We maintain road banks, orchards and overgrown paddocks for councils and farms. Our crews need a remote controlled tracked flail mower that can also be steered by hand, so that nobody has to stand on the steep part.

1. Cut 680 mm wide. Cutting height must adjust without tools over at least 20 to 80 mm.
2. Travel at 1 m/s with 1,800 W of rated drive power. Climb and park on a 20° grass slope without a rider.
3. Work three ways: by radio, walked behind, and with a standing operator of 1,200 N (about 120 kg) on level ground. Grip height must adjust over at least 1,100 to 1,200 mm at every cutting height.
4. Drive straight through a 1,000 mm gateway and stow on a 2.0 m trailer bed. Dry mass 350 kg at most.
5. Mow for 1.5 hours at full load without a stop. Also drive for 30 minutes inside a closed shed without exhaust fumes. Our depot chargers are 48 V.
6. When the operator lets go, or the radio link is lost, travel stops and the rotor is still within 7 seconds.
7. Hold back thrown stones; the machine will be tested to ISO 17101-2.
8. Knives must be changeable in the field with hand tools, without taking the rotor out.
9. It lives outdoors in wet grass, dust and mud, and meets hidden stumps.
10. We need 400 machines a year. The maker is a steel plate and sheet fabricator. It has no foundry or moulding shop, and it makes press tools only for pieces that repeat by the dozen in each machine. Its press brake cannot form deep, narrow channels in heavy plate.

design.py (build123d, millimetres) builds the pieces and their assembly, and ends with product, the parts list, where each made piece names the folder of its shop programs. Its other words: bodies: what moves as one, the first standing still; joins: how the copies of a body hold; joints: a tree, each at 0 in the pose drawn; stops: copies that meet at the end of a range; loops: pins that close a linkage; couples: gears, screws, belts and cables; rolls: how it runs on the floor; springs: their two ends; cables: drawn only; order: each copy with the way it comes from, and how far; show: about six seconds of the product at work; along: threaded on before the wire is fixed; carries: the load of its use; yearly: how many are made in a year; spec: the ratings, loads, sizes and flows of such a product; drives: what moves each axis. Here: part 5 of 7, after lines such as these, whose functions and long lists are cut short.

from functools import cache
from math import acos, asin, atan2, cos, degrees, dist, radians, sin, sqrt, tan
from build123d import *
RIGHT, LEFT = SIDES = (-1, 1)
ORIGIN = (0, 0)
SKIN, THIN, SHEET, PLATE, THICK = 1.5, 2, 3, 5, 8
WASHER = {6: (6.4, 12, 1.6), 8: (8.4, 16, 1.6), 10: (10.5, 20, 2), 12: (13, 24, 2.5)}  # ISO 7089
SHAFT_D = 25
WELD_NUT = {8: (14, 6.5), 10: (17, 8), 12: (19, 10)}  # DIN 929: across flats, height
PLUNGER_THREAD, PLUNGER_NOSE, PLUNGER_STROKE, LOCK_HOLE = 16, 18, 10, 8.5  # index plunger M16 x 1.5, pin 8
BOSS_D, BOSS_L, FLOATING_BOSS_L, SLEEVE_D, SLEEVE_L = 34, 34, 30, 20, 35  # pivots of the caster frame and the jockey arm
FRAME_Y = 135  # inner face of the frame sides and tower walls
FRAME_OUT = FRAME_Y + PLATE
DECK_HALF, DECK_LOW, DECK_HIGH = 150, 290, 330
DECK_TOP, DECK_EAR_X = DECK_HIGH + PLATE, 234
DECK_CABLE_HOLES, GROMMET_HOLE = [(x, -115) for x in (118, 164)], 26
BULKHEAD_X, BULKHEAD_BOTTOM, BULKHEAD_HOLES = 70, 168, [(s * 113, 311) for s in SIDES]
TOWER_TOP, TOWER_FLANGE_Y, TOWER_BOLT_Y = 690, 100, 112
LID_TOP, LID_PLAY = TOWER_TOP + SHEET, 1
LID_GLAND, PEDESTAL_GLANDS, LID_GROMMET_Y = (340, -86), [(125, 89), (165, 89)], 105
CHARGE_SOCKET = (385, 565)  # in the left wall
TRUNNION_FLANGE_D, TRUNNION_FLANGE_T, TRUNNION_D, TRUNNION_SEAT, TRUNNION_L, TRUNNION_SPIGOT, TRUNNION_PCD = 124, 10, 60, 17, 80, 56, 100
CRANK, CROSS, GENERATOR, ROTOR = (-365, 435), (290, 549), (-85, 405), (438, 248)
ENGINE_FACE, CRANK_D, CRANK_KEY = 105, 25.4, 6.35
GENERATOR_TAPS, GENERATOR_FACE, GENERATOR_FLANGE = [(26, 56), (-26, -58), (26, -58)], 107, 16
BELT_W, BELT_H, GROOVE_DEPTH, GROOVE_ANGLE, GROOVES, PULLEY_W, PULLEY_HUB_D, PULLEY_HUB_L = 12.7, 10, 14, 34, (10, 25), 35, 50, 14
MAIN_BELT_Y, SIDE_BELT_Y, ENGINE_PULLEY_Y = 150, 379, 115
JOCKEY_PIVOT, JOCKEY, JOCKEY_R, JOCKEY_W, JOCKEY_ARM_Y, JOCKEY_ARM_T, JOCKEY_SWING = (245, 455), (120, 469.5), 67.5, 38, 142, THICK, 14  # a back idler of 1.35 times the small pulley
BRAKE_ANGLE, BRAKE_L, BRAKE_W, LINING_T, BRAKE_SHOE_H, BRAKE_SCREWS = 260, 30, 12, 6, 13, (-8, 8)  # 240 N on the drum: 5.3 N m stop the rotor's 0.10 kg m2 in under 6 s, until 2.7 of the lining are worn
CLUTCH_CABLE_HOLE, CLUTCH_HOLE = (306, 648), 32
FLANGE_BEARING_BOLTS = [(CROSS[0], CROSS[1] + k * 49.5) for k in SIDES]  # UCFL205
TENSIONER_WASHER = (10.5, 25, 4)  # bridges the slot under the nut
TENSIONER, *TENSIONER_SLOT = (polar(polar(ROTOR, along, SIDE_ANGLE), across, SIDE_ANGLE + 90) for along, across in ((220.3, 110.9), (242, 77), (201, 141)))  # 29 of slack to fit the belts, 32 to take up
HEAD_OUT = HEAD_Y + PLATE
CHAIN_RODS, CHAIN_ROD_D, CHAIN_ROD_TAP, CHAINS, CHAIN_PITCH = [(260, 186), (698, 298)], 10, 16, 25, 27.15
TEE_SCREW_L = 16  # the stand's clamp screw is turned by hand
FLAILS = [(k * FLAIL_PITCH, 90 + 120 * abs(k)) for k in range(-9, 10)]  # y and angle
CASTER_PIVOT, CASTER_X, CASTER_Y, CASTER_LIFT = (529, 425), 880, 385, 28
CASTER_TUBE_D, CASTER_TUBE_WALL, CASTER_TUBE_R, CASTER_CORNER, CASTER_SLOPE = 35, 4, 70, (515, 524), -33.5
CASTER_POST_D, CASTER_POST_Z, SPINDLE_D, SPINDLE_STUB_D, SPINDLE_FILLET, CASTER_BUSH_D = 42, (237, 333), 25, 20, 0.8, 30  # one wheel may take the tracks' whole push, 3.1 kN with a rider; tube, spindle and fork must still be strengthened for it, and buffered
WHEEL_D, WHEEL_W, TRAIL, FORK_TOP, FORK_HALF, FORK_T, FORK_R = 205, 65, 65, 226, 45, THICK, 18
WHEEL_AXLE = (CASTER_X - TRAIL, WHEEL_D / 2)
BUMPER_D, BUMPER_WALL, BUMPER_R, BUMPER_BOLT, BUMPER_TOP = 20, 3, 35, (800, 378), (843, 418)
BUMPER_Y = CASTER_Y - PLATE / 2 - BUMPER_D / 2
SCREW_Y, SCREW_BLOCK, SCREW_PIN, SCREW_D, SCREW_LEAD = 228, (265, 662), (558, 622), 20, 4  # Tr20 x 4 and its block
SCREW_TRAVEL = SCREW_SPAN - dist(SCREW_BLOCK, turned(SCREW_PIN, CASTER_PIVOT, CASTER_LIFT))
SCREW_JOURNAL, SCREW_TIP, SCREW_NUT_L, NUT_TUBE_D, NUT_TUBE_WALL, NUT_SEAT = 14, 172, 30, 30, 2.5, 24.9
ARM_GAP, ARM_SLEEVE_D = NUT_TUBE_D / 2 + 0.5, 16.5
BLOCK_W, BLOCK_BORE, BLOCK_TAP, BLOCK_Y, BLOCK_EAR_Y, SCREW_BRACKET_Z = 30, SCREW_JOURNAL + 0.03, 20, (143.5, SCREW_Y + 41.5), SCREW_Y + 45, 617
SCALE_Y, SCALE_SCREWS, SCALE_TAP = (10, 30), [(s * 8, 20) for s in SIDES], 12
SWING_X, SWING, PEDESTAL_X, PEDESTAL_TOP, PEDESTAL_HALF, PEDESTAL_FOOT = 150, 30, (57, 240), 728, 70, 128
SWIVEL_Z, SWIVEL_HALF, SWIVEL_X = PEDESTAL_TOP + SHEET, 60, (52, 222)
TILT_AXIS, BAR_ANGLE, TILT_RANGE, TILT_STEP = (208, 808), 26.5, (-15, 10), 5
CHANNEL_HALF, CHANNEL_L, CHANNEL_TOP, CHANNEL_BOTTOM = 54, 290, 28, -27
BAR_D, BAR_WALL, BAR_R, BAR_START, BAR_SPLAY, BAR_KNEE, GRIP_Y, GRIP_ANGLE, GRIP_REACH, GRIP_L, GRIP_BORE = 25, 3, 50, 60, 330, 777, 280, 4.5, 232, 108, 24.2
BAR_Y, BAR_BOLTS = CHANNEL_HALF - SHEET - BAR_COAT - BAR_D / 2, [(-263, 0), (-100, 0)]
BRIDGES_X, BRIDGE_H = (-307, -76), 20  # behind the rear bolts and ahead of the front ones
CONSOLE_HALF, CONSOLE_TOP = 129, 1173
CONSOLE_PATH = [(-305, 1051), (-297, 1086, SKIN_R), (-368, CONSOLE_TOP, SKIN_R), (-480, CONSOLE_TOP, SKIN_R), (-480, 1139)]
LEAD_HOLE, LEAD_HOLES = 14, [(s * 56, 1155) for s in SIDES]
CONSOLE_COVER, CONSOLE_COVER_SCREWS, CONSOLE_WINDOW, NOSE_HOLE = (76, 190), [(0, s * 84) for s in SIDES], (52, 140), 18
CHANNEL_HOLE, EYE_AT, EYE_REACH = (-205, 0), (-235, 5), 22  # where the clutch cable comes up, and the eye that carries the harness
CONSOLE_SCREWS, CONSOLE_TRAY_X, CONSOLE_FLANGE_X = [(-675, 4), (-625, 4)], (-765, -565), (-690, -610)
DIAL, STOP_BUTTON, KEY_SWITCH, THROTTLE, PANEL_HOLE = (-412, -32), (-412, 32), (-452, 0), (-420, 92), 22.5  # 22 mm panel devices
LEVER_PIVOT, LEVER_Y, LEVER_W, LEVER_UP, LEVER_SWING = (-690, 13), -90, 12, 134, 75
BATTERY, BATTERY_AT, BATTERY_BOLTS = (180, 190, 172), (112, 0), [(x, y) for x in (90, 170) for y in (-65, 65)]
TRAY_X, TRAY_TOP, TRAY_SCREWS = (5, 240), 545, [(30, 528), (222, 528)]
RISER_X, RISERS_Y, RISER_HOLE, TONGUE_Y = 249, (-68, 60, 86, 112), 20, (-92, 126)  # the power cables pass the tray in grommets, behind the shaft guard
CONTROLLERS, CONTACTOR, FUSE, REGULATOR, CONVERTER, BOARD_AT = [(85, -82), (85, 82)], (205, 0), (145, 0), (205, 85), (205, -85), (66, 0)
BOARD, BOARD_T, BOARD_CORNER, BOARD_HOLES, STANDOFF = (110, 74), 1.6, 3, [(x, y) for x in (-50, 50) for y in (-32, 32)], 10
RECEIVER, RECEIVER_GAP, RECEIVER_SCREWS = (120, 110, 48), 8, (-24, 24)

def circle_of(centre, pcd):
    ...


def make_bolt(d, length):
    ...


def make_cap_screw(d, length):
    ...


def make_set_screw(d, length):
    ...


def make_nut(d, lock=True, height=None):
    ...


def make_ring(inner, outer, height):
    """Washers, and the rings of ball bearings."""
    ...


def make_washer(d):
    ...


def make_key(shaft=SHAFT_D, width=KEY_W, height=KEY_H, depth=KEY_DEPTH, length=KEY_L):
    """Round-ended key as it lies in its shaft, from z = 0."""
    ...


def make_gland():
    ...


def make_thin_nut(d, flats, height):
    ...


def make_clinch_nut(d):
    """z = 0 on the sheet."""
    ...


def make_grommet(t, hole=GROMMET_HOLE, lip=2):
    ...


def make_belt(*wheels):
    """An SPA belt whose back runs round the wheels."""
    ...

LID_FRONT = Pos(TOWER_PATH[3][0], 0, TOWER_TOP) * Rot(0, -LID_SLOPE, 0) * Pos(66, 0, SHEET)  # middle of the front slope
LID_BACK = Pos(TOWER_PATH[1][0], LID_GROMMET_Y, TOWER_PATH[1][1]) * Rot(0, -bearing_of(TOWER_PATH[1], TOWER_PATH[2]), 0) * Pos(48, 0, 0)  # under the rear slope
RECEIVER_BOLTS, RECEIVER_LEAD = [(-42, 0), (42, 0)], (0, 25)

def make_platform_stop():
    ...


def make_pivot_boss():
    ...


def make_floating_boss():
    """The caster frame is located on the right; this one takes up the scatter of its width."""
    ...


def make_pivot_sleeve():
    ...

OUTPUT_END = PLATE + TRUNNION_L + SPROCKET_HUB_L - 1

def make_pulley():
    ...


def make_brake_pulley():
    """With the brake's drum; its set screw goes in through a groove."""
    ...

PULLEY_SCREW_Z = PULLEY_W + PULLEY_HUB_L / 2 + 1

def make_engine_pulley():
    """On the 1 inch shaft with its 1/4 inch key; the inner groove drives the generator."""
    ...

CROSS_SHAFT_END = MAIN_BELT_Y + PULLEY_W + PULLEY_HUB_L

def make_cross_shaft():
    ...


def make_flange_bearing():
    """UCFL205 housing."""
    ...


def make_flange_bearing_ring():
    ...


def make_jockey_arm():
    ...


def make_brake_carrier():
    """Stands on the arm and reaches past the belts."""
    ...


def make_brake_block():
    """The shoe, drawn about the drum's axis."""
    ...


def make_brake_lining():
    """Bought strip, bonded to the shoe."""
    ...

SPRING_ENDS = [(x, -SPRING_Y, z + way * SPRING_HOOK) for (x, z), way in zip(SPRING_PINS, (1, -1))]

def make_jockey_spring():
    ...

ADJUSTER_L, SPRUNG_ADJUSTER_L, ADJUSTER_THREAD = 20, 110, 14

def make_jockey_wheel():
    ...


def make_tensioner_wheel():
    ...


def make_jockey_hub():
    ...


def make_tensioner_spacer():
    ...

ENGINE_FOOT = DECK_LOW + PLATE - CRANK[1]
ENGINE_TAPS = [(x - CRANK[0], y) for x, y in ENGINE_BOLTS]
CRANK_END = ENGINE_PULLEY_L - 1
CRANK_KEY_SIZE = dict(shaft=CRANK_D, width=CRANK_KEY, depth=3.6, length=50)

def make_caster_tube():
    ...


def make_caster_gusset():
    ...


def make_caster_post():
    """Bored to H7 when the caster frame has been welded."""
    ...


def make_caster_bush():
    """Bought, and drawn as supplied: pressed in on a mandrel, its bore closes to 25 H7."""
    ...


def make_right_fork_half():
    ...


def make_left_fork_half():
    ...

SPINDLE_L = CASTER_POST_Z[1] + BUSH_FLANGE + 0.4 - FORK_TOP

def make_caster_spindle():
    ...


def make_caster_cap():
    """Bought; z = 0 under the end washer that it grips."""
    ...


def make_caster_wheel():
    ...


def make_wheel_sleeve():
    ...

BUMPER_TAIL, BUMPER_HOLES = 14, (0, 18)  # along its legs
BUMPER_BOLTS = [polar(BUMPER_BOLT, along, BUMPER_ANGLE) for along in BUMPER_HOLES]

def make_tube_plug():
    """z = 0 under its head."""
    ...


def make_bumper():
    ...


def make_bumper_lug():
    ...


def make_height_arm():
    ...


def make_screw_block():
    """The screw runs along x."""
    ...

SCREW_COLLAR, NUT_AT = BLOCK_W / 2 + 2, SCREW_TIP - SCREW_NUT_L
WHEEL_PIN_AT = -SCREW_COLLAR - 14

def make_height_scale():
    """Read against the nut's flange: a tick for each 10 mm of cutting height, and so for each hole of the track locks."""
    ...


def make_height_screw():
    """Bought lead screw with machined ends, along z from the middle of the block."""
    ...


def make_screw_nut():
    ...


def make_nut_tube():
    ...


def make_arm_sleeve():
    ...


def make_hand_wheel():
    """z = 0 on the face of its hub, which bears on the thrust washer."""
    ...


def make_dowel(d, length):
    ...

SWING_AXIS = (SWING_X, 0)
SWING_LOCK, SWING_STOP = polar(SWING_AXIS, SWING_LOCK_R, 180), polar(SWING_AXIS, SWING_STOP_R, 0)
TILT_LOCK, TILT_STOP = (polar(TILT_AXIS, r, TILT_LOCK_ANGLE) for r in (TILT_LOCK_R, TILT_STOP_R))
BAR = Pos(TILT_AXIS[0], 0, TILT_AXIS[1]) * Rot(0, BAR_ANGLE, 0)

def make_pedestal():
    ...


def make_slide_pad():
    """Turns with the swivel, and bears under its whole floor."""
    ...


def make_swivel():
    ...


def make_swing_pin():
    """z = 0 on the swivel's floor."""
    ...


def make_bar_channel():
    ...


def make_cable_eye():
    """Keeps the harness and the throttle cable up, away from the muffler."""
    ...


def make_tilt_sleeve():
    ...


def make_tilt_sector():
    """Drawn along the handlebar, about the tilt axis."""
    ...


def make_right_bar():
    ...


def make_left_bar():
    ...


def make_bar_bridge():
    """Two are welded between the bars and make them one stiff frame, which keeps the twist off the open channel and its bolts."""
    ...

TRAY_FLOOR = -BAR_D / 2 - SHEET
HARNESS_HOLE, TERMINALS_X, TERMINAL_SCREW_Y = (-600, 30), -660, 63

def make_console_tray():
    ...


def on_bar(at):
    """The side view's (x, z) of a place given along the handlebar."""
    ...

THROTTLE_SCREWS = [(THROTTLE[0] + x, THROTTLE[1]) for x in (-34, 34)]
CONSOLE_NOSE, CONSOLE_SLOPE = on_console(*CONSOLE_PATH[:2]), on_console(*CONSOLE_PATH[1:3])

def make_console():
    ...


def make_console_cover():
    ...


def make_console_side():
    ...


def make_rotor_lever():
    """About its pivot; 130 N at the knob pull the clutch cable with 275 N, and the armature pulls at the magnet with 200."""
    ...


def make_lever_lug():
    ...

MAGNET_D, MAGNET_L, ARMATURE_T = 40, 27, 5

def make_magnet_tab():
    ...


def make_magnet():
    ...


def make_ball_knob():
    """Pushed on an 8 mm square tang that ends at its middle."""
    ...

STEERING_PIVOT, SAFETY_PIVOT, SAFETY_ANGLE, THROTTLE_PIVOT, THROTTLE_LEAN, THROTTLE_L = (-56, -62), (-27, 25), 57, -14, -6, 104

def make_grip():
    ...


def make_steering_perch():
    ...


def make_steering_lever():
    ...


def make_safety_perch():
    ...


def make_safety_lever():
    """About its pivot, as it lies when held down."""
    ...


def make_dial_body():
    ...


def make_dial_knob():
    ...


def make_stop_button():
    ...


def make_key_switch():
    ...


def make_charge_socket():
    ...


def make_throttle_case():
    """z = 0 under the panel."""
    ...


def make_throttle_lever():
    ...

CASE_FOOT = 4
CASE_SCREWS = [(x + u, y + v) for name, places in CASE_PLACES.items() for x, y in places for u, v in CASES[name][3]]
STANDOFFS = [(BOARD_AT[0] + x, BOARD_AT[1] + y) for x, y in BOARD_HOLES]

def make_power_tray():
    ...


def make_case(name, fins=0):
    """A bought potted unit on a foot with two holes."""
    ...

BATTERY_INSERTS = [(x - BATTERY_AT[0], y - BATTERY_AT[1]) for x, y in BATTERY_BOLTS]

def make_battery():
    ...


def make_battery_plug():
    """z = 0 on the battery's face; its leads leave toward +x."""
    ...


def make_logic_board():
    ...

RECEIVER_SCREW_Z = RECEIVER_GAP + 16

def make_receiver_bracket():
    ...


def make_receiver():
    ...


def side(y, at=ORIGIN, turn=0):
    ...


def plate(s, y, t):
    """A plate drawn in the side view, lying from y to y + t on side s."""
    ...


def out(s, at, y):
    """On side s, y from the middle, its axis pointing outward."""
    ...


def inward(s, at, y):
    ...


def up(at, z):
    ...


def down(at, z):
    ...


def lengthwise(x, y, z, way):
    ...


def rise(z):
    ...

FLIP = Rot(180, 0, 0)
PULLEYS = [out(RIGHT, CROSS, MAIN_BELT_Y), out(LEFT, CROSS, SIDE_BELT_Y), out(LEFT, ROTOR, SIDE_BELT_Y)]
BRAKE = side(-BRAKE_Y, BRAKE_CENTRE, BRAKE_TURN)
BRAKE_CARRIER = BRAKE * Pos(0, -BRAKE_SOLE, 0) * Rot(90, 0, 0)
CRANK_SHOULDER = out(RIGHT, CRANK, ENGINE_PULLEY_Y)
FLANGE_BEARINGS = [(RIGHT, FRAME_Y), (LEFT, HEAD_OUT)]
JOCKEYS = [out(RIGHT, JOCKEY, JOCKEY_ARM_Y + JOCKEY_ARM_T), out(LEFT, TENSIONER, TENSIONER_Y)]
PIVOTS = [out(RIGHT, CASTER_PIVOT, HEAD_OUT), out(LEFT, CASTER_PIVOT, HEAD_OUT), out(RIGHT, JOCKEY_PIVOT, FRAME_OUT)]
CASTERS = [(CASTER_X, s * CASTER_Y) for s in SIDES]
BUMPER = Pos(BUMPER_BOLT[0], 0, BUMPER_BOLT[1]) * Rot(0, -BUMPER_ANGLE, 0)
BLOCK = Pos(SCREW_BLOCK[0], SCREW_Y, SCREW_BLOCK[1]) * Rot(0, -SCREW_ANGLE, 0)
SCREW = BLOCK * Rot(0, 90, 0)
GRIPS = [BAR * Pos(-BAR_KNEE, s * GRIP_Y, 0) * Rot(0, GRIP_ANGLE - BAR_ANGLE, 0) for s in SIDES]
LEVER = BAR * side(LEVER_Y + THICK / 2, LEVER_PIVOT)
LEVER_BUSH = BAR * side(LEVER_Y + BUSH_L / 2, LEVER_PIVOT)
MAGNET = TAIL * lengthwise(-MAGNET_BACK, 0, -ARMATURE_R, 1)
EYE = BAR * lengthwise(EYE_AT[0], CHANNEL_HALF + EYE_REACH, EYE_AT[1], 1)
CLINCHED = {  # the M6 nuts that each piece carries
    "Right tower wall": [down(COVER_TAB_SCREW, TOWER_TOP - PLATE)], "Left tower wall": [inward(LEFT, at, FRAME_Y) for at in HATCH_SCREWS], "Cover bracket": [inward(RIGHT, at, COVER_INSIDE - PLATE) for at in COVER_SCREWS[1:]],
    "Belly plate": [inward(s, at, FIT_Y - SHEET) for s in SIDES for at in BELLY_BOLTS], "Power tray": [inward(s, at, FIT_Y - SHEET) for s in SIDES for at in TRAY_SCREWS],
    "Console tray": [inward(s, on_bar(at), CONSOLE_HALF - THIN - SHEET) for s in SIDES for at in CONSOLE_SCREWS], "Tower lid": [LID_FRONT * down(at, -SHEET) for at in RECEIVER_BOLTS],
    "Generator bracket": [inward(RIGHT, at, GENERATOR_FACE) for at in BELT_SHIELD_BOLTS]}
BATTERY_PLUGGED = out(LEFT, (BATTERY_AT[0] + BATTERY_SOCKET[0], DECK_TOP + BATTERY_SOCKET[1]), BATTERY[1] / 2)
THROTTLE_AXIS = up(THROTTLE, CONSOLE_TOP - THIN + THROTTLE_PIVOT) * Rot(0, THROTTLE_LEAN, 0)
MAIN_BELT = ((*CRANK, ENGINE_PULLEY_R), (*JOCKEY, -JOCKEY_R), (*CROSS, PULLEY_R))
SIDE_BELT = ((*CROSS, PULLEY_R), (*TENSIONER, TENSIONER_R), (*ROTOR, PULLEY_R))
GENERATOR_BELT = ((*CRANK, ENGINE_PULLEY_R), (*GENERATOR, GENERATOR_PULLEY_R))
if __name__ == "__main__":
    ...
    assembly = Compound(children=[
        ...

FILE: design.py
        # belt drive
        CRANK_SHOULDER * make_engine_pulley(),  # Engine pulley-1
        CRANK_SHOULDER * rise(10) * make_key(height=CRANK_KEY, **CRANK_KEY_SIZE),  # Engine key-1
        out(RIGHT, CROSS, CROSS_SHAFT_END) * FLIP * make_cross_shaft(),  # Cross shaft-1
        PULLEYS[0] * make_brake_pulley(),  # Brake pulley-1
        *[at * make_pulley() for at in PULLEYS[1:]],  # Pulley
        *[at * Pos(0, SHAFT_D / 2 + 12, z) * Rot(-90, 0, 0) * make_set_screw(6, 12) for at, z in zip(PULLEYS, (GROOVES[1], PULLEY_SCREW_Z, PULLEY_SCREW_Z))],  # Pulley set screw
        *[inward(s, CROSS, y) * make_flange_bearing() for s, y in FLANGE_BEARINGS],  # Flange bearing
        *[inward(s, CROSS, y) * make_flange_bearing_ring() for s, y in FLANGE_BEARINGS],  # Flange bearing inner ring
        *[inward(s, CROSS, y) * Pos(SHAFT_D / 2 + 6, 0, 31.5) * Rot(0, 90, 0) * make_set_screw(6, 6) for s, y in FLANGE_BEARINGS],  # Bearing set screw
        *[out(s, at, y + PLATE) * make_bolt(12, 40) for s, y in FLANGE_BEARINGS for at in FLANGE_BEARING_BOLTS],  # Flange bolt
        *[inward(s, at, y - 13) * make_washer(12) for s, y in FLANGE_BEARINGS for at in FLANGE_BEARING_BOLTS],  # Flange washer
        *[inward(s, at, y - 13 - WASHER[12][2]) * make_nut(12) for s, y in FLANGE_BEARINGS for at in FLANGE_BEARING_BOLTS],  # Flange nut
        *[side(-MAIN_BELT_Y - z) * make_belt(*MAIN_BELT) for z in GROOVES],  # Main belt
        *[side(SIDE_BELT_Y + z) * make_belt(*SIDE_BELT) for z in GROOVES],  # Rotor belt
        side(-ENGINE_PULLEY_Y - GROOVES[0]) * make_belt(*GENERATOR_BELT),  # Generator belt-1
        plate(RIGHT, JOCKEY_ARM_Y, JOCKEY_ARM_T) * make_jockey_arm(),  # Jockey arm-1
        JOCKEYS[0] * make_jockey_wheel(),  # Jockey pulley-1
        JOCKEYS[1] * make_tensioner_wheel(),  # Tensioner pulley-1
        JOCKEYS[0] * make_jockey_hub(),  # Jockey hub-1
        JOCKEYS[1] * make_jockey_hub(),  # Tensioner hub-1
        JOCKEYS[0] * rise(JOCKEY_W) * make_bolt(10, 45),  # Jockey bolt-1
        JOCKEYS[1] * rise(JOCKEY_W) * make_bolt(10, 80),  # Tensioner bolt-1
        out(LEFT, TENSIONER, HEAD_OUT + PLATE) * make_tensioner_spacer(),  # Tensioner spacer-1
        inward(LEFT, TENSIONER, HEAD_OUT) * make_ring(*TENSIONER_WASHER),  # Tensioner washer-1
        inward(LEFT, TENSIONER, HEAD_OUT - TENSIONER_WASHER[2]) * make_nut(10),  # Tensioner nut-1
        BRAKE_CARRIER * make_brake_carrier(),  # Brake carrier-1
        BRAKE * make_brake_block(),  # Brake block-1
        BRAKE * make_brake_lining(),  # Brake lining-1
        *[BRAKE_CARRIER * up((x, BRAKE_W / 2), THICK) * make_cap_screw(5, 20) for x in BRAKE_SCREWS],  # Brake screw
        Pos(SPRING_ENDS[1]) * make_jockey_spring(),  # Jockey spring-1
        *[at * rise((SLEEVE_L - BOSS_L) / 2) * make_pivot_boss() for at in PIVOTS[::2]],  # Pivot boss
        PIVOTS[1] * rise((SLEEVE_L - FLOATING_BOSS_L) / 2) * make_floating_boss(),  # Floating boss-1
        *[at * make_pivot_sleeve() for at in PIVOTS],  # Pivot sleeve
        *[at * rise(SLEEVE_L) * make_washer(12) for at in PIVOTS],  # Pivot washer
        *[at * rise(SLEEVE_L + WASHER[12][2]) * make_bolt(12, 60) for at in PIVOTS],  # Pivot bolt
        *[at * rise(-PLATE) * FLIP * make_nut(12) for at in PIVOTS],  # Pivot nut
        # caster frame
        Pos(CASTER_CORNER[0], 0, CASTER_CORNER[1]) * Rot(0, -CASTER_SLOPE, 0) * make_caster_tube(),  # Caster tube-1
        *[side(s * CASTER_Y + PLATE / 2) * make_caster_gusset() for s in SIDES],  # Caster gusset
        *[up(at, CASTER_POST_Z[0]) * make_caster_post() for at in CASTERS],  # Caster post
        *[end * make_caster_bush() for at in CASTERS for end in (down(at, CASTER_POST_Z[0]), up(at, CASTER_POST_Z[1]))],  # Caster bush
        *[up(at, 0) * make_right_fork_half() for at in CASTERS],  # Right fork half
        *[up(at, 0) * make_left_fork_half() for at in CASTERS],  # Left fork half
        *[up(at, FORK_TOP) * make_caster_spindle() for at in CASTERS],  # Caster spindle
        *[up(at, FORK_TOP + SPINDLE_L) * make_caster_cap() for at in CASTERS],  # Caster cap
        *[out(s, WHEEL_AXLE, CASTER_Y) * make_caster_wheel() for s in SIDES],  # Caster wheel
        *[out(s, WHEEL_AXLE, CASTER_Y - FORK_HALF + FORK_T) * make_wheel_sleeve() for s in SIDES],  # Wheel sleeve
        *[out(s, WHEEL_AXLE, CASTER_Y + FORK_HALF) * make_bolt(12, 110) for s in SIDES],  # Wheel bolt
        *[inward(s, WHEEL_AXLE, CASTER_Y - FORK_HALF) * make_nut(12) for s in SIDES],  # Wheel nut
        *[side(s * CASTER_Y + PLATE / 2) * make_bumper_lug() for s in SIDES],  # Bumper lug
        BUMPER * make_bumper(),  # Bumper-1
        *[BUMPER * lengthwise(-BUMPER_TAIL, s * BUMPER_Y, 0, -1) * make_tube_plug() for s in SIDES],  # Tube plug
        *[out(s, at, CASTER_Y + PLATE / 2) * make_bolt(8, 35) for s in SIDES for at in BUMPER_BOLTS],  # Bumper bolt
        *[inward(s, at, BUMPER_Y - BUMPER_D / 2) * make_nut(8) for s in SIDES for at in BUMPER_BOLTS],  # Bumper nut
        # height screw
        *[side(y) * make_height_arm() for y in (SCREW_Y - ARM_GAP, SCREW_Y + ARM_GAP + PLATE)],  # Height arm
        out(LEFT, SCREW_PIN, SCREW_Y + ARM_GAP + PLATE) * make_bolt(12, 55),  # Arm bolt-1
        side(SCREW_Y + ARM_GAP, SCREW_PIN) * make_arm_sleeve(),  # Arm sleeve-1
        inward(LEFT, SCREW_PIN, SCREW_Y - ARM_GAP - PLATE) * make_nut(12),  # Arm nut-1
        BLOCK * make_screw_block(),  # Screw block-1
        BLOCK * rise(BLOCK_W / 2) * make_height_scale(),  # Height scale-1
        *[BLOCK * up(at, BLOCK_W / 2 + THIN) * make_cap_screw(4, 10) for at in SCALE_SCREWS],  # Scale screw
        SCREW * make_height_screw(),  # Height screw-1
        SCREW * rise(NUT_AT) * make_screw_nut(),  # Screw nut-1
        SCREW * rise(NUT_AT + 5) * make_nut_tube(),  # Nut tube-1
        *[SCREW * turn * rise(BLOCK_W / 2) * make_ring(SCREW_JOURNAL + 0.2, 28, 2) for turn in (Location(), FLIP)],  # Thrust washer
        SCREW * rise(SCREW_TIP) * make_ring(8.4, 24, 2),  # Stop washer-1
        SCREW * rise(SCREW_TIP + 2) * make_bolt(8, 16),  # Stop bolt-1
        SCREW * rise(-SCREW_COLLAR) * make_hand_wheel(),  # Hand wheel-1
        SCREW * Pos(-15, 0, WHEEL_PIN_AT) * Rot(0, 90, 0) * make_dowel(5, 30),  # Wheel pin-1
        # handlebar
        Location() * make_pedestal(),  # Pedestal-1
        rise(PEDESTAL_TOP) * make_slide_pad(),  # Slide pad-1
        Location() * make_swivel(),  # Swivel-1
        up(SWING_AXIS, SWIVEL_Z + PLATE) * make_swing_pin(),  # Swing pin-1
        down(SWING_STOP, SWIVEL_Z + PLATE) * make_platform_stop(),  # Swing stop-1
        out(LEFT, TILT_STOP, SWIVEL_HALF + WELD_NUT[10][1]) * make_bolt(10, 25),  # Tilt stop bolt-1
        side(SWIVEL_HALF - PLATE, TILT_AXIS) * make_tilt_sleeve(),  # Tilt sleeve-1
        out(RIGHT, TILT_AXIS, SWIVEL_HALF) * make_bolt(12, 140),  # Tilt bolt-1
        out(LEFT, TILT_AXIS, SWIVEL_HALF) * make_nut(12),  # Tilt nut-1
        BAR * make_bar_channel(),  # Bar channel-1
        EYE * make_cable_eye(),  # Cable eye-1
        BAR * side(CHANNEL_HALF - SHEET) * make_tilt_sector(),  # Tilt sector-1
        BAR * make_right_bar(),  # Right bar-1
        BAR * make_left_bar(),  # Left bar-1
        *[BAR * lengthwise(x, 0, 0, 1) * make_bar_bridge() for x in BRIDGES_X],  # Bar bridge
        *[BAR * out(s, at, CHANNEL_HALF) * make_bolt(8, 40) for s in SIDES for at in BAR_BOLTS],  # Bar bolt
        *[BAR * inward(s, at, BAR_Y - BAR_D / 2) * make_nut(8) for s in SIDES for at in BAR_BOLTS],  # Bar nut
        *[at * lengthwise(-GRIP_REACH, 0, 0, 1) * make_grip() for at in GRIPS],  # Grip
        *[at * make_steering_perch() for at in GRIPS],  # Steering perch
        *[at * make_steering_lever() for at in GRIPS],  # Steering lever
        GRIPS[1] * make_safety_perch(),  # Safety perch-1
        GRIPS[1] * Pos(SAFETY_PIVOT[0], 0, SAFETY_PIVOT[1]) * Rot(0, SAFETY_ANGLE, 0) * make_safety_lever(),  # Safety lever-1
        # console
        BAR * make_console_tray(),  # Console tray-1
        Location() * make_console(),  # Console-1
        *[plate(s, CONSOLE_HALF - THIN, THIN) * make_console_side() for s in SIDES],  # Console side
        *[out(s, on_bar(at), CONSOLE_HALF) * make_bolt(6, 10) for s in SIDES for at in CONSOLE_SCREWS],  # Console bolt
        CONSOLE_SLOPE * make_console_cover(),  # Console cover-1
        *[CONSOLE_SLOPE * up(at, THIN) * make_cap_screw(4, 10) for at in CONSOLE_COVER_SCREWS],  # Console cover screw
        *[CONSOLE_SLOPE * down(at, -THIN) * make_clinch_nut(4) for at in CONSOLE_COVER_SCREWS],  # Console clinch nut
        LEVER * make_rotor_lever(),  # Rotor lever-1
        LEVER_BUSH * rise(-THICK) * make_lever_lug(),  # Lever lug-1
        LEVER * Pos(0, LEVER_UP, THICK / 2) * Rot(-90, 0, 0) * make_ball_knob(),  # Rotor knob-1
        MAGNET * make_magnet(),  # Holding magnet-1
        MAGNET * rise(MAGNET_L) * make_ring(4, MAGNET_D, ARMATURE_T),  # Armature-1
        MAGNET * rise(MAGNET_L + ARMATURE_T + LEVER_W) * make_cap_screw(4, 16),  # Armature screw-1
        MAGNET * rise(-PLATE) * make_magnet_tab(),  # Magnet tab-1
        MAGNET * rise(-PLATE) * FLIP * make_bolt(6, 12),  # Magnet bolt-1
        BAR * Pos(TERMINALS_X, 0, TRAY_FLOOR + SHEET) * make_case("Terminal block"),  # Terminal block-1
        *[BAR * Pos(TERMINALS_X, s * TERMINAL_SCREW_Y, TRAY_FLOOR + SHEET + CASE_FOOT) * make_cap_screw(4, 10) for s in SIDES],  # Terminal screw
        up(DIAL, CONSOLE_TOP) * make_dial_body(),  # Travel potentiometer-1
        up(DIAL, CONSOLE_TOP) * make_dial_knob(),  # Travel dial-1
        up(STOP_BUTTON, CONSOLE_TOP) * make_stop_button(),  # Emergency stop button-1
        up(KEY_SWITCH, CONSOLE_TOP) * make_key_switch(),  # Key switch-1
        *[down(at, CONSOLE_TOP - THIN) * make_thin_nut(22, 27, 6) for at in (DIAL, STOP_BUTTON, KEY_SWITCH)],  # Panel nut
        up(THROTTLE, CONSOLE_TOP - THIN) * make_throttle_case(),  # Throttle case-1
        THROTTLE_AXIS * make_throttle_lever(),  # Throttle lever-1
        THROTTLE_AXIS * rise(THROTTLE_L) * make_ball_knob(),  # Throttle knob-1
        *[up(at, CONSOLE_TOP) * make_cap_screw(5, 10) for at in THROTTLE_SCREWS],  # Throttle screw
        # electrics
        up(BATTERY_AT, DECK_TOP) * make_battery(),  # Battery-1
        *[down(at, DECK_HIGH) * make_bolt(6, 16) for at in BATTERY_BOLTS],  # Battery bolt
        BATTERY_PLUGGED * make_battery_plug(),  # Battery plug-1
        out(LEFT, CHARGE_SOCKET, FRAME_OUT) * make_charge_socket(),  # Charge socket-1
        inward(LEFT, CHARGE_SOCKET, FRAME_Y) * make_thin_nut(22, 27, 6),  # Socket nut-1
        Location() * make_power_tray(),  # Power tray-1
        *[out(s, at, FRAME_OUT) * make_bolt(6, 12) for s in SIDES for at in TRAY_SCREWS],  # Tray bolt
        *[up(at, TRAY_TOP) * make_case("Motor controller", 7) for at in CONTROLLERS],  # Motor controller
        up(CONTACTOR, TRAY_TOP) * make_case("Contactor"),  # Contactor-1
        up(FUSE, TRAY_TOP) * make_case("Fuse"),  # Fuse-1
        up(REGULATOR, TRAY_TOP) * make_case("Regulator", 5),  # Regulator-1
        up(CONVERTER, TRAY_TOP) * make_case("Converter", 4),  # Converter-1
        *[up(at, TRAY_TOP + CASE_FOOT) * make_cap_screw(4, 10) for at in CASE_SCREWS],  # Case screw
        *[down(at, TRAY_TOP - SHEET) * make_clinch_nut(4) for at in CASE_SCREWS],  # Case clinch nut
        *[BAR * down((TERMINALS_X, s * TERMINAL_SCREW_Y), TRAY_FLOOR) * make_clinch_nut(4) for s in SIDES],  # Terminal clinch nut
        *[up(at, TRAY_TOP - SHEET) * make_ring(3, 4.2, STANDOFF) for at in STANDOFFS],  # Standoff
        up(BOARD_AT, TRAY_TOP - SHEET + STANDOFF) * make_logic_board(),  # Logic board-1
        *[up(at, TRAY_TOP - SHEET + STANDOFF + BOARD_T) * make_cap_screw(3, 8) for at in STANDOFFS],  # Board screw
        LID_FRONT * make_receiver_bracket(),  # Receiver bracket-1
        *[LID_FRONT * up(at, THIN) * make_bolt(6, 10) for at in RECEIVER_BOLTS],  # Bracket bolt
        LID_FRONT * make_receiver(),  # Radio receiver-1
        *[LID_FRONT * out(s, (x, RECEIVER_SCREW_Z), RECEIVER[1] / 2 + THIN) * make_cap_screw(5, 10) for s in SIDES for x in RECEIVER_SCREWS],  # Receiver screw
        *[at * make_gland() for at in (up(LID_GLAND, LID_TOP), *[up(at, LID_TOP + PLATE) for at in PEDESTAL_GLANDS])],  # Cable gland
        down(LID_GLAND, TOWER_TOP) * make_thin_nut(PLUNGER_THREAD, 22, 5),  # Gland nut-1
        *[at * make_grommet(PLATE) for at in (*[up(at, DECK_HIGH) for at in DECK_CABLE_HOLES], *[lengthwise(BULKHEAD_X, *at, 1) for at in BULKHEAD_HOLES])],  # Plate grommet
        out(RIGHT, CLUTCH_CABLE_HOLE, FRAME_Y) * make_grommet(PLATE, CLUTCH_HOLE),  # Wall grommet-1
        BAR * up(CHANNEL_HOLE, CHANNEL_TOP - SHEET) * make_grommet(SHEET, CLUTCH_HOLE),  # Channel grommet-1
        *[up((RISER_X, y), TRAY_TOP - SHEET) * make_grommet(SHEET, RISER_HOLE, 1.5) for y in RISERS_Y],  # Tray grommet
        CONSOLE_NOSE * rise(-THIN) * make_grommet(THIN, NOSE_HOLE),  # Harness grommet-1
        *[at * make_grommet(SHEET) for at in (LID_BACK, BAR * up(HARNESS_HOLE, TRAY_FLOOR), EYE)],  # Sheet grommet
        *[lengthwise(CONSOLE_PATH[-1][0], *at, 1) * make_grommet(THIN, LEAD_HOLE) for at in LEAD_HOLES],  # Lead grommet
        LID_FRONT * up(RECEIVER_LEAD, -SHEET) * make_grommet(SHEET + THIN, LEAD_HOLE),  # Receiver grommet-1
    ])

# ---------------------------------------------------------------- the product

DARK, LIGHT, ZINC, BLACK, RED, ALLOY = "#62605a paint", "#b2b0a6 paint", "zinc steel", "black plastic", "#c4142e plastic", "aluminium"
S235, S355, DC01, C45, WEAR = "mild steel S235", "structural steel S355", "steel DC01", "steel C45", "wear steel 450 HB"
PIECES, COUNT = {}, {}


def made(material, finish, counts):
    for name, COUNT[name] in counts.items():
        PIECES[name] = {"folder": name.lower().replace(" ", "_").replace("-", "_"), "material": material, "finish": finish}


def bought(name, count, sold_as, finish=None, material=None, grams=None, **more):
    COUNT[name] = count
    PIECES[name] = {"bought": sold_as, **{k: v for k, v in dict(finish=finish, material=material, grams=grams, **more).items() if v}}


def standard(sold_as, counts):
    for name, count in counts.items():
        bought(name, count, sold_as)


def thread(d, start, end, male=False, pitch=None):
    return {"male": male, "d": d, "pitch": pitch or {4: 0.7, 5: 0.8, 6: 1, 8: 1.25, 10: 1.5, 12: 1.75}[d], "from": start, "to": end}


made(S355, LIGHT, {"Frame side": 2, "Rock sector": 2, "Lock sector": 2, "Lock guide": 2, "Platform stop": 2, "Track cheek": 4, "Track hanger": 2, "Hanger brace": 2, "Hanger web": 4, "Rock boss": 2, "Rock stop": 2, "Idler hub": 4, "Sprocket hub": 2, "Caster gusset": 2, "Caster post": 2, "Caster spindle": 2, "Height arm": 2,
                   "Cover stay": 1, "Cover bracket": 1, "Screw bracket": 1, "Jockey arm": 1, "Brake carrier": 1, "Right fork half": 2, "Left fork half": 2, "Bumper": 1, "Caster tube": 1})
made(S235, LIGHT, {"Deck": 1, "Right tower wall": 1, "Left tower wall": 1, "Hinge bar": 1, "Hoop": 1, "Plunger boss": 3, "Cover post": 1, "Belt keeper": 2, "Shaft guard": 1, "Arm spring pin": 1, "Wall spring pin": 1, "Wall cable stop": 1, "Right track beam": 1, "Left track beam": 1, "Idler disc": 8, "Idler rim": 8,
                   "Pivot boss": 2, "Floating boss": 1, "Bumper lug": 2, "Stand sleeve": 1, "Generator bracket": 1, "Belt floor": 1, "Bulkhead": 1, "Tension plate": 2, "Mud scraper": 2})

made(S355, DARK, {"Tip guard": 2, "Platform arm": 2, "Right head side": 1, "Left head side": 1, "Head rib": 2, "Drive plate": 1, "Swing pin": 1, "Tilt sector": 1,
                  "Platform": 1, "Platform rib": 1, "Pedestal": 1, "Swivel": 1, "Swing stop": 1, "Right bar": 1, "Left bar": 1, "Bar bridge": 2})
made(S235, DARK, {"Belly plate": 1, "Tower lid": 1, "Hood": 1, "Front lip": 1, "Guard post": 2, "Wrap shield": 2, "Wrap ring": 2, "Flap": 1, "Bar channel": 1, "Console tray": 1, "Lever lug": 1, "Magnet tab": 1, "Lever cable stop": 1, "Cable eye": 1,
                  "Chain baffle": 1})
made(DC01, DARK, {"Side cover": 1, "Cover rim": 1, "Cover pan": 1, "Finger plate": 1, "Belt guard rim": 1, "Belt guard lid": 1, "Console": 1, "Console side": 2, "Tower hatch": 1, "Belt shield": 1, "Console cover": 1})
made(S355, "black paint", {"Rotor tube": 1, "Rotor end disc": 2, "Rotor inner disc": 2, "Right stub shaft": 1, "Left stub shaft": 1, "Rotor lug": 38, "Balance bar": 1, "Right bearing housing": 1, "Left bearing housing": 1, "Rotor lever": 1, "Counter rib": 1})
made(S235, "black paint", {"Nut tube": 1, "Receiver bracket": 1})
made(S235, ZINC, {"End washer": 6, "Tension yoke": 2, "Chain rod": 2, "Chain spacer": 2 * (CHAINS + 1), "Stand": 1, "Stand foot": 1, "Tilt sleeve": 1, "Power tray": 1, "Height scale": 1, "Brake block": 1})
made(C45, ZINC, {"Trunnion": 2, "Idler axle": 4, "Axle sleeve": 8, "Pivot sleeve": 3, "Tensioner spacer": 1, "Arm sleeve": 1, "Screw block": 1, "Cross shaft": 1})
made(WEAR, LIGHT, {"Sprocket": 2})
made(WEAR, "black paint", {"Upper counter-knife": 1, "Front counter-knife": 1})
made("alloy steel 42CrMo4", "blackened steel", {"Y knife": 38, "Flail bush": 19, "Pivot bush": 5})
PIECES["Flail bush"]["folder"], PIECES["Swing stop"]["folder"] = "pivot_bush", "platform_stop"
made("phosphor bronze", "bronze", {"Rock bush": 4})
made("cast iron", "blackened steel", {"Pulley": 2, "Brake pulley": 1, "Engine pulley": 1})
made("acetal (POM)", BLACK, {"Slide pad": 1})
made("spring steel", ZINC, {"Jockey spring": 1})
made("FR4", "green", {"Logic board": 1})

standard("ISO4017 M6x10 thread lock", {"Console bolt": 4, "Bracket bolt": 2})  # pre-applied where there is no lock nut; a nylon patch next to plastics and on what is often undone
standard("ISO4017 M6x12 thread lock", {"Belly bolt": 4, "Cover bolt": 5, "Hatch bolt": 4, "Magnet bolt": 1, "Tray bolt": 4, "Belt shield bolt": 2})
standard("ISO4017 M6x16 nylon patch", {"Battery bolt": 4})
standard("ISO4017 M6x16 thread lock", {"Chain rod bolt": 4, "Cover tab bolt": 1})
standard("ISO4017 M6x40", {"Stand stop bolt": 1})
standard("ISO4017 M8x12 thread lock", {"Shield bolt": 2})
standard("ISO4017 M8x16 thread lock", {"Lid bolt": 2, "Drive plate bolt": 6, "Stop bolt": 1})
standard("ISO4017 M8x20", {"Flap bolt": 2, "Tip guard bolt": 4})
standard("ISO4017 M8x20 thread lock", {"Generator bolt": 3, "Pedestal bolt": 4})
standard("ISO4017 M8x25", {"Counter bolt": 10})
standard("ISO4017 M8x35", {"Bumper bolt": 4})
standard("ISO4017 M8x40", {"Bar bolt": 4})
standard("ISO4017 M10x20 thread lock", {"Lever bolt": 1, "End bolt": 6})
standard("ISO4017 M10x25 thread lock", {"Block bolt": 2, "Axle bolt": 8, "Housing bolt": 8, "Engine bolt": 4, "Tilt stop bolt": 1})
standard("ISO4017 M10x30 thread lock", {"Trunnion bolt": 8})
standard("ISO4017 M10x35", {"Flail bolt": 19})
standard("ISO4017 M10x35 thread lock", {"Platform bolt": 2})
standard("ISO4017 M10x45 thread lock", {"Jockey bolt": 1})
standard("ISO4017 M10x80", {"Tensioner bolt": 1})
standard("ISO4017 M12x30", {"Head bolt": 6})
standard("ISO4017 M12x40", {"Flange bolt": 4})
standard("ISO4017 M12x55", {"Arm bolt": 1})
standard("ISO4017 M12x60", {"Pivot bolt": 3})
standard("ISO4017 M12x70", {"Tension bolt": 2})
standard("ISO4017 M12x110", {"Wheel bolt": 2})
standard("ISO4017 M12x140", {"Tilt bolt": 1})
standard("ISO4762 M3x8 nylon patch", {"Board screw": 4})
standard("ISO4762 M4x10 thread lock", {"Case screw": 12, "Terminal screw": 2, "Scale screw": 2, "Console cover screw": 2})
standard("ISO4762 M5x10 nylon patch", {"Throttle screw": 2, "Receiver screw": 4})
standard("ISO4762 M5x20 thread lock", {"Brake screw": 2})
standard("ISO4762 M4x16 thread lock", {"Armature screw": 1})
standard("ISO4762 M4x40 nylon patch", {"Fan screw": 4})
standard("ISO4026 M6x6", {"Bearing set screw": 2})
standard("ISO4026 M6x12 thread lock", {"Pulley set screw": 3})
standard("ISO7040 M6", {"Stand stop nut": 1})
standard("ISO7040 M8", {"Counter nut": 10, "Flap nut": 2, "Bumper nut": 4, "Bar nut": 4, "Tip guard nut": 4})  # 10 N m on the tubes, whose walls would flatten at 18
standard("ISO7040 M10", {"Flail nut": 19, "Tensioner nut": 1})
standard("ISO7040 M12", {"Head nut": 6, "Flange nut": 4, "Pivot nut": 3, "Wheel nut": 2, "Arm nut": 1, "Tilt nut": 1})
standard("ISO4035 M12", {"Tension nut": 2})
standard("CLINCH M4", {"Case clinch nut": len(CASE_SCREWS), "Terminal clinch nut": 2, "Console clinch nut": 2, "Fan clinch nut": 4})
standard("CLINCH M6", {"Clinch nut": sum(map(len, CLINCHED.values()))})
standard("ISO7089 M8", {"Generator washer": 3, "Packing washer": 6})
standard("ISO7089 M10", {"Hinge washer": 2, "Bush washer": 5, "Axle washer": 8})
standard("ISO7089 M12", {"Pivot washer": 3, "Flange washer": 4})
standard("NYLON M8", {"Friction washer": 4})
standard("ISO2338 5x30", {"Wheel pin": 1})
standard("STANDOFF M3x10", {"Standoff": 4})
standard("GLAND M16", {"Cable gland": 3})
standard("BEARING 6204 2RS", {"Idler bearing outer ring": 8, "Idler bearing inner ring": 8})
standard("BEARING 6005 2RS", {"Sprocket bearing outer ring": 2, "Sprocket bearing inner ring": 2})

GEARMOTOR = "brushless motor 48 V 900 W 3000 rpm with Hall sensors, hypoid gearbox 24:1 and spring-applied brake 4 N m"
PETROL_ENGINE = "petrol engine 392 cc 6.6 kW 3600 rpm with 6 L tank, shaft 25.4"
ALTERNATOR = "face-mounted permanent-magnet generator 48 V 1200 W with SPA pulley 70"
LEAD_SCREW = "lead screw Tr20x4 with machined ends and bronze nut"
INDEX_PLUNGER = "spring-loaded index plunger M16x1.5, pin 8, with rest position"
JOCKEY_UNIT, TENSIONER_UNIT = "flat idler pulley 135 x 34 with sealed ball bearing", "idler pulley SPA 100, two grooves, with sealed ball bearings"
STEERING, SAFETY = "steering lever unit with Hall sensor 5 V and return spring, clamp 25", "hold-to-run lever unit with switch 12 V 5 A and return spring, clamp 25"
THROTTLE_UNIT, DIAL_UNIT = "throttle control unit with friction brake", "22 mm panel potentiometer 10k with 1k5 end resistors, centre detent and dial"
bought("Gearbox", 2, GEARMOTOR, ALLOY, "aluminium A380", 3400, threads=[thread(10, (*at, 0), (*at, -20)) for at in circle_of(ORIGIN, TRUNNION_PCD)])
bought("Output shaft", 2, GEARMOTOR, "steel", "case-hardening steel 16MnCr5", 1700, threads=[thread(10, (0, 0, OUTPUT_END), (0, 0, OUTPUT_END - 24))])
bought("Motor stator", 2, GEARMOTOR, "black paint", "aluminium A380", 3800)
bought("Motor rotor", 2, GEARMOTOR, "steel", C45, 2000)
bought("Motor brake", 2, GEARMOTOR, "black paint", C45, 1200)
bought("Engine", 1, PETROL_ENGINE, "#8d908e paint", "aluminium A380", 23500, threads=[thread(10, (*at, ENGINE_FOOT), (*at, ENGINE_FOOT + 22)) for at in ENGINE_TAPS])
bought("Crankshaft", 1, PETROL_ENGINE, "steel", C45, 1500, threads=[thread(10, (0, 0, CRANK_END), (0, 0, CRANK_END - 24))])
bought("Fuel tank", 1, PETROL_ENGINE, "#111114 paint", DC01, 2000)
bought("Muffler", 1, PETROL_ENGINE, "#1a1a1c paint", DC01, 2800)
bought("Air cleaner", 1, PETROL_ENGINE, BLACK, "PP", 1100)
bought("Fan housing", 1, PETROL_ENGINE, "#111114 paint", DC01, 2100)
bought("Dipstick", 1, PETROL_ENGINE, "#e8c020 plastic", "PA6", 20)
bought("Generator", 1, ALTERNATOR, ALLOY, "aluminium A380", 5300, threads=[thread(8, (x, -GENERATOR_FACE, z), (x, GENERATOR_FLANGE - GENERATOR_FACE, z)) for x, z in GENERATOR_TAPS])
bought("Generator shaft", 1, ALTERNATOR, "steel", C45, 700)
bought("Rubber track", 2, "rubber track 160 x 60 x 26 with steel cords and cross bars", "#2c2c2e rubber", "rubber NR", 7500)
bought("Main belt", 2, "V-belt SPA 1700", "black rubber", "rubber CR", 200)
bought("Rotor belt", 2, "V-belt SPA 1107", "black rubber", "rubber CR", 130)
bought("Generator belt", 1, "cogged V-belt XPA 832", "black rubber", "rubber CR", 100)
bought("Rotor bearing outer ring", 2, "self-aligning ball bearing 2206-2RS", "steel", "bearing steel 100Cr6", 170)
bought("Rotor bearing inner ring", 2, "self-aligning ball bearing 2206-2RS", "steel", "bearing steel 100Cr6", 90)
bought("Flange bearing", 2, "flange ball bearing unit UCFL205", "#25452f paint", "cast iron", 480)
bought("Flange bearing inner ring", 2, "flange ball bearing unit UCFL205", "steel", "bearing steel 100Cr6", 120, threads=[thread(6, (17, 0, 31.5), (SHAFT_D / 2, 0, 31.5))])
bought("Jockey pulley", 1, JOCKEY_UNIT, ZINC, DC01, 880)
bought("Brake lining", 1, "moulded brake lining strip 12 x 6, friction 0.4, to 300 C", "#5a3a22 plastic", "bakelite", 4)
bought("Jockey hub", 1, JOCKEY_UNIT, "steel", "bearing steel 100Cr6", 70)
bought("Tensioner pulley", 1, TENSIONER_UNIT, "blackened steel", "cast iron", 1350)
bought("Tensioner hub", 1, TENSIONER_UNIT, "steel", "bearing steel 100Cr6", 70)
bought("Caster wheel", 2, "ribbed wheel 205 x 65 with ball bearings", "#8c8174 plastic", "PA6-GF30", 1100)
bought("Wheel sleeve", 2, "ribbed wheel 205 x 65 with ball bearings", ZINC, C45, 120)
bought("Caster bush", 4, "flanged sintered bronze bush 25 x 30 x 25, flange 35 x 3", "bronze", "sintered bronze", 42)
bought("Thrust washer", 2, "bronze thrust washer 14 x 28 x 2", "bronze", "sintered bronze", 7)
bought("Stop washer", 1, "washer DIN 9021 8.4", ZINC, S235, 6)
bought("Tensioner washer", 1, "heavy washer 10.5 x 25 x 4 for M10", ZINC, S235, 13)
bought("Head shim", 6, "slotted shim 30 x 37 x 1 for M12", ZINC, DC01, 8)
bought("Trunnion circlip", 2, "circlip DIN 471 60", "blackened steel", "spring steel", 13, flexible=True)
bought("Rotor circlip", 2, "circlip DIN 471 30", "blackened steel", "spring steel", 4, flexible=True)
bought("Housing circlip", 1, "circlip DIN 472 62", "blackened steel", "spring steel", 11, flexible=True)
bought("Key", 5, "parallel key DIN 6885 A 8 x 7 x 32", "steel", C45, 13)
bought("Engine key", 1, "parallel key 1/4 x 1/4 x 2 inch", "steel", C45, 15)
for name, count, d, grams in (("Tower weld nut", 6, 8, 5), ("Head weld nut", 6, 8, 5), ("Weld nut", 2, 10, 10), ("Beam weld nut", 2, 12, 14)):
    bought(name, count, f"hexagon weld nut DIN 929 M{d}", LIGHT, S235, grams, threads=[thread(d, (0, 0, 0), (0, 0, WELD_NUT[d][1]))])
bought("Cable adjuster", 1, "Bowden adjuster M6 with lock nut", ZINC, S235, 12, threads=[thread(6, (0, 0, 0), (0, 0, -ADJUSTER_THREAD), True)])
bought("Sprung cable adjuster", 1, "Bowden adjuster M6 with lock nut and overtravel spring, 150 to 220 N over 28 mm", ZINC, S235, 110, threads=[thread(6, (0, 0, 0), (0, 0, -ADJUSTER_THREAD), True)])
bought("Guard chain", CHAINS, "long-link chain DIN 763 6 mm, 3 links", ZINC, S235, 80)
bought("Front chain", CHAINS, "long-link chain DIN 763 6 mm, 5 links", ZINC, S235, 133)
bought("Index plunger", 3, INDEX_PLUNGER, ZINC, C45, 45, threads=[thread(PLUNGER_THREAD, (0, 0, 0), (0, 0, -PLUNGER_NOSE), True, 1.5)])
bought("Plunger pin", 3, INDEX_PLUNGER, "blackened steel", C45, 35)
bought("Lock pin", 2, "hardened ball-lock pin 12 x 30, grip 18, with push button and lanyard", ZINC, "alloy steel 42CrMo4", 70)
bought("Height screw", 1, LEAD_SCREW, "steel", C45, 480, threads=[thread(SCREW_D, (0, 0, SCREW_TIP), (0, 0, NUT_AT - SCREW_TRAVEL), True, SCREW_LEAD), thread(8, (0, 0, SCREW_TIP), (0, 0, SCREW_TIP - 18))])
bought("Screw nut", 1, LEAD_SCREW, "bronze", "phosphor bronze", 55, threads=[thread(SCREW_D, (0, 0, 0), (0, 0, SCREW_NUT_L), False, SCREW_LEAD)])
bought("Hand wheel", 1, "hand wheel 110 with revolving handle, bore 14", BLACK, "PA6-GF30", 210)
bought("Stand clamp bolt", 1, "T-handle screw M10x16 with nylon patch, span 70", ZINC, S235, 95, threads=[thread(10, (0, 0, 0), (0, 0, -TEE_SCREW_L), True)])
bought("Caster cap", 2, "push-on rubber cap 44 x 15 for a 40 washer", "black rubber", "rubber EPDM", 8)
bought("Tube plug", 2, "ribbed plug for tube 20 x 3", BLACK, "LDPE", 2)
bought("Grip", 2, "handlebar grip for 25 mm tube", "black rubber", "rubber EPDM", 50)
bought("Steering perch", 2, STEERING, "#8a8a86 paint", "aluminium A380", 220)
bought("Steering lever", 2, STEERING, "black paint", "aluminium A380", 80)
bought("Safety perch", 1, SAFETY, RED, "PA6-GF30", 50)
bought("Safety lever", 1, SAFETY, RED, "PA6-GF30", 55)
bought("Throttle case", 1, THROTTLE_UNIT, BLACK, "PA6-GF30", 60, threads=[thread(5, (x - THROTTLE[0], 0, 0), (x - THROTTLE[0], 0, -11)) for x, _ in THROTTLE_SCREWS])
bought("Throttle lever", 1, THROTTLE_UNIT, "black paint", S235, 55)
bought("Throttle knob", 1, "push-on ball knob 30", BLACK, "PA6", 15)
bought("Rotor knob", 1, "push-on ball knob 30", RED, "PA6", 15)
PANEL_THREAD = [thread(22, (0, 0, 0), (0, 0, -16), True, 1.5)]
bought("Travel potentiometer", 1, DIAL_UNIT, BLACK, "PA6", 35, threads=PANEL_THREAD)
bought("Travel dial", 1, DIAL_UNIT, RED, "ASA", 15)
bought("Emergency stop button", 1, "22 mm emergency stop button 60 V 6 A, latching, one opening contact", RED, "PA6", 50, threads=PANEL_THREAD)
bought("Key switch", 1, "22 mm key switch 60 V 6 A, two poles, three positions: off, hand, radio", BLACK, "PA6", 50, threads=PANEL_THREAD)
bought("Charge socket", 1, "22 mm two-pole charging socket 60 V 10 A with cap", BLACK, "PA6 V0", 30, threads=PANEL_THREAD)
for name, count in (("Panel nut", 3), ("Socket nut", 1)):
    bought(name, count, "panel nut M22x1.5", BLACK, "PA6", 3, threads=[thread(22, (0, 0, 0), (0, 0, 6), False, 1.5)])
bought("Gland nut", 1, "gland lock nut M16x1.5", BLACK, "PA6", 2, threads=[thread(PLUNGER_THREAD, (0, 0, 0), (0, 0, 5), False, 1.5)])
bought("Terminal block", 1, "sealed terminal block, 14 ways, 60 V 6 A", BLACK, "PA6 V0", 45)
bought("Holding magnet", 1, "holding electromagnet 40 x 27, 12 V 5.3 W, 550 N", ZINC, S235, 210, threads=[thread(6, (0, 0, 0), (0, 0, 12))])
bought("Armature", 1, "self-aligning armature plate 40 x 5 for a holding magnet", ZINC, S235, 50, threads=[thread(4, (0, 0, 0), (0, 0, ARMATURE_T))])
bought("Battery", 1, "LiFePO4 battery 48 V 20 Ah with BMS protection, thermistor, handle and socket", "#20242c plastic", "ABS V0", 9500, threads=[thread(6, (*at, 0), (*at, 14)) for at in BATTERY_INSERTS])
bought("Battery plug", 1, "keyed two-pole battery plug 60 V 100 A with two signal pins, finger-proof", RED, "PA6-GF30 V0", 70)
bought("Motor controller", 2, "potted brushless motor controller 48 V 50 A with brake output", ALLOY, "aluminium A380", 800)
bought("Contactor", 1, "contactor 48 V 100 A with auxiliary contact, coil 12 V 6 W", BLACK, "PA6-GF30 V0", 350)
bought("Fuse", 1, "MIDI fuse 58 V 80 A in its holder", BLACK, "PA6-GF30 V0", 70)
bought("Regulator", 1, "potted rectifier and charge regulator 48 V 25 A with BMS link and fused charger input", ALLOY, "aluminium A380", 420)
bought("Cooling fan", 1, "fan 80 x 80 x 25, 12 V 8 W, IP68, with filter, finger guard and plug", BLACK, "PBT-GF30 V0", 140)
bought("Converter", 1, "potted DC converter 48 V to 12 V 5 A with input fuse and remote on-off", ALLOY, "aluminium A380", 200)
bought("Radio receiver", 1, "radio receiver 2.4 GHz 12 V 2 W with fail-safe relay contact 12 V 2 A and built-in aerial, sold with a hand transmitter whose hold-to-run switch works that contact", BLACK, "ASA", 380,
       threads=[thread(5, (x, s * RECEIVER[1] / 2, RECEIVER_SCREW_Z), (x, s * (RECEIVER[1] / 2 - 12), RECEIVER_SCREW_Z)) for x in RECEIVER_SCREWS for s in SIDES])
bought("Plate grommet", 4, "grommet 21 x 26 x 5", "black rubber", "rubber EPDM", 4)
bought("Lead grommet", 2, "grommet 9 x 14 x 2", "black rubber", "rubber EPDM", 1)
bought("Receiver grommet", 1, "grommet 9 x 14 x 5", "black rubber", "rubber EPDM", 1)
bought("Sheet grommet", 3, "grommet 21 x 26 x 3", "black rubber", "rubber EPDM", 3)
bought("Wall grommet", 1, "grommet 27 x 32 x 5", "black rubber", "rubber EPDM", 5)
bought("Channel grommet", 1, "grommet 27 x 32 x 3", "black rubber", "rubber EPDM", 4)
bought("Tray grommet", 4, "grommet 15 x 20 x 3", "black rubber", "rubber EPDM", 2)
bought("Harness grommet", 1, "grommet 13 x 18 x 2", "black rubber", "rubber EPDM", 2)


def n(name, *numbers):
    """Those copies of a piece, or all of them."""
    return [f"{name}-{k}" for k in numbers or range(1, COUNT[name] + 1)]


def every(*names):
    return [copy for name in names for copy in n(name)]


def share(k, parts, *names):
    """The copies of these pieces that belong to the k-th of several like units."""
    return [copy for name in names for copy in n(name)[k * COUNT[name] // parts:(k + 1) * COUNT[name] // parts]]


def clinched(name):
    """The M6 clinch nuts of a piece."""
    return [copy for copy, host in zip(n("Clinch nut"), (host for host, places in CLINCHED.items() for _ in places)) if host == name]


def joined(how, copies, others):
    """Joins each copy to its share of the others."""
    if len(copies) < len(others):
        copies, others = others, copies
    return [[copy, others[k * len(others) // len(copies)], how] for k, copy in enumerate(copies)]


def pairs(how, *names):
    return [join for a, b in names for join in joined(how, n(a) if a in COUNT else [a], n(b) if b in COUNT else [b])]


HANDS = list(enumerate(("right", "left")))
IDLER_NAMES = [f"{hand} {end} idler" for _, hand in HANDS for end in ("rear", "front")]
BEAMS = every("Right track beam", "Left track beam")
LOCKS = {"platform lock": "frame", "swing lock": "swivel", "tilt lock": "swivel"}
BODIES = {
    "frame": ["Deck-1"],
    **{f"{hand} track frame": [BEAMS[k]] + share(k, 2, "Rubber track", "Track cheek", "Track hanger", "Hanger brace", "Hanger web", "Rock boss", "Rock bush", "Rock stop", "Tension yoke", "Tension bolt", "Tension nut", "Beam weld nut", "Idler axle", "Idler bearing inner ring", "Axle sleeve", "Axle washer", "Axle bolt",
                                 "Lock guide", "Tension plate", "Mud scraper") for k, hand in HANDS},
    **{f"{hand} track lock": share(k, 2, "Lock pin") for k, hand in HANDS},
    **{f"{hand} sprocket": [*share(k, 2, "Output shaft", "Sprocket bearing inner ring", "Sprocket hub", "Sprocket"), *[f"{name}-{k + 1}" for name in ("Key", "End washer", "End bolt")]] for k, hand in HANDS},
    **{f"{hand} motor": share(k, 2, "Motor rotor") for k, hand in HANDS},
    **{name: share(k, 4, "Idler hub", "Idler disc", "Idler rim", "Idler bearing outer ring") for k, name in enumerate(IDLER_NAMES)},
    "crankshaft": [*every("Crankshaft", "Engine pulley", "Engine key"), "End washer-3", "End bolt-3"],
    "generator": every("Generator shaft"),
    "cross shaft": [*every("Cross shaft", "Flange bearing inner ring", "Bearing set screw", "Brake pulley"), "Pulley-1", *n("Pulley set screw", 1, 2), *n("Key", 3, 4)],
    "rotor": [*every("Rotor tube", "Rotor end disc", "Rotor inner disc", "Right stub shaft", "Left stub shaft", "Balance bar", "Rotor lug", "Flail bush", "Flail bolt", "Flail nut", "Rotor bearing inner ring", "Rotor circlip"), "Pulley-2", "Pulley set screw-3", "Key-5"],
    **{f"flail {k + 1}": share(k, len(FLAILS), "Y knife") for k in range(len(FLAILS))},
    "jockey arm": [*every("Jockey arm", "Jockey bolt", "Brake carrier", "Brake block", "Brake lining", "Brake screw"), "Jockey hub-1", "Pivot boss-2", "Arm spring pin-1"],
    "jockey pulley": ["Jockey pulley-1"],
    "tensioner pulley": ["Tensioner pulley-1"],
    "caster frame": [*every("Caster tube", "Caster gusset", "Caster post", "Caster bush", "Bumper lug", "Bumper", "Bumper bolt", "Bumper nut", "Height arm", "Arm sleeve", "Arm bolt", "Arm nut", "Floating boss", "Tube plug"), "Pivot boss-1"],
    **{f"{hand} fork": [*share(k, 2, "Right fork half", "Left fork half", "Caster spindle", "Wheel sleeve", "Wheel bolt", "Wheel nut", "Caster cap"), f"End washer-{k + 4}", f"End bolt-{k + 4}"] for k, hand in HANDS},
    **{f"{hand} caster wheel": share(k, 2, "Caster wheel") for k, hand in HANDS},
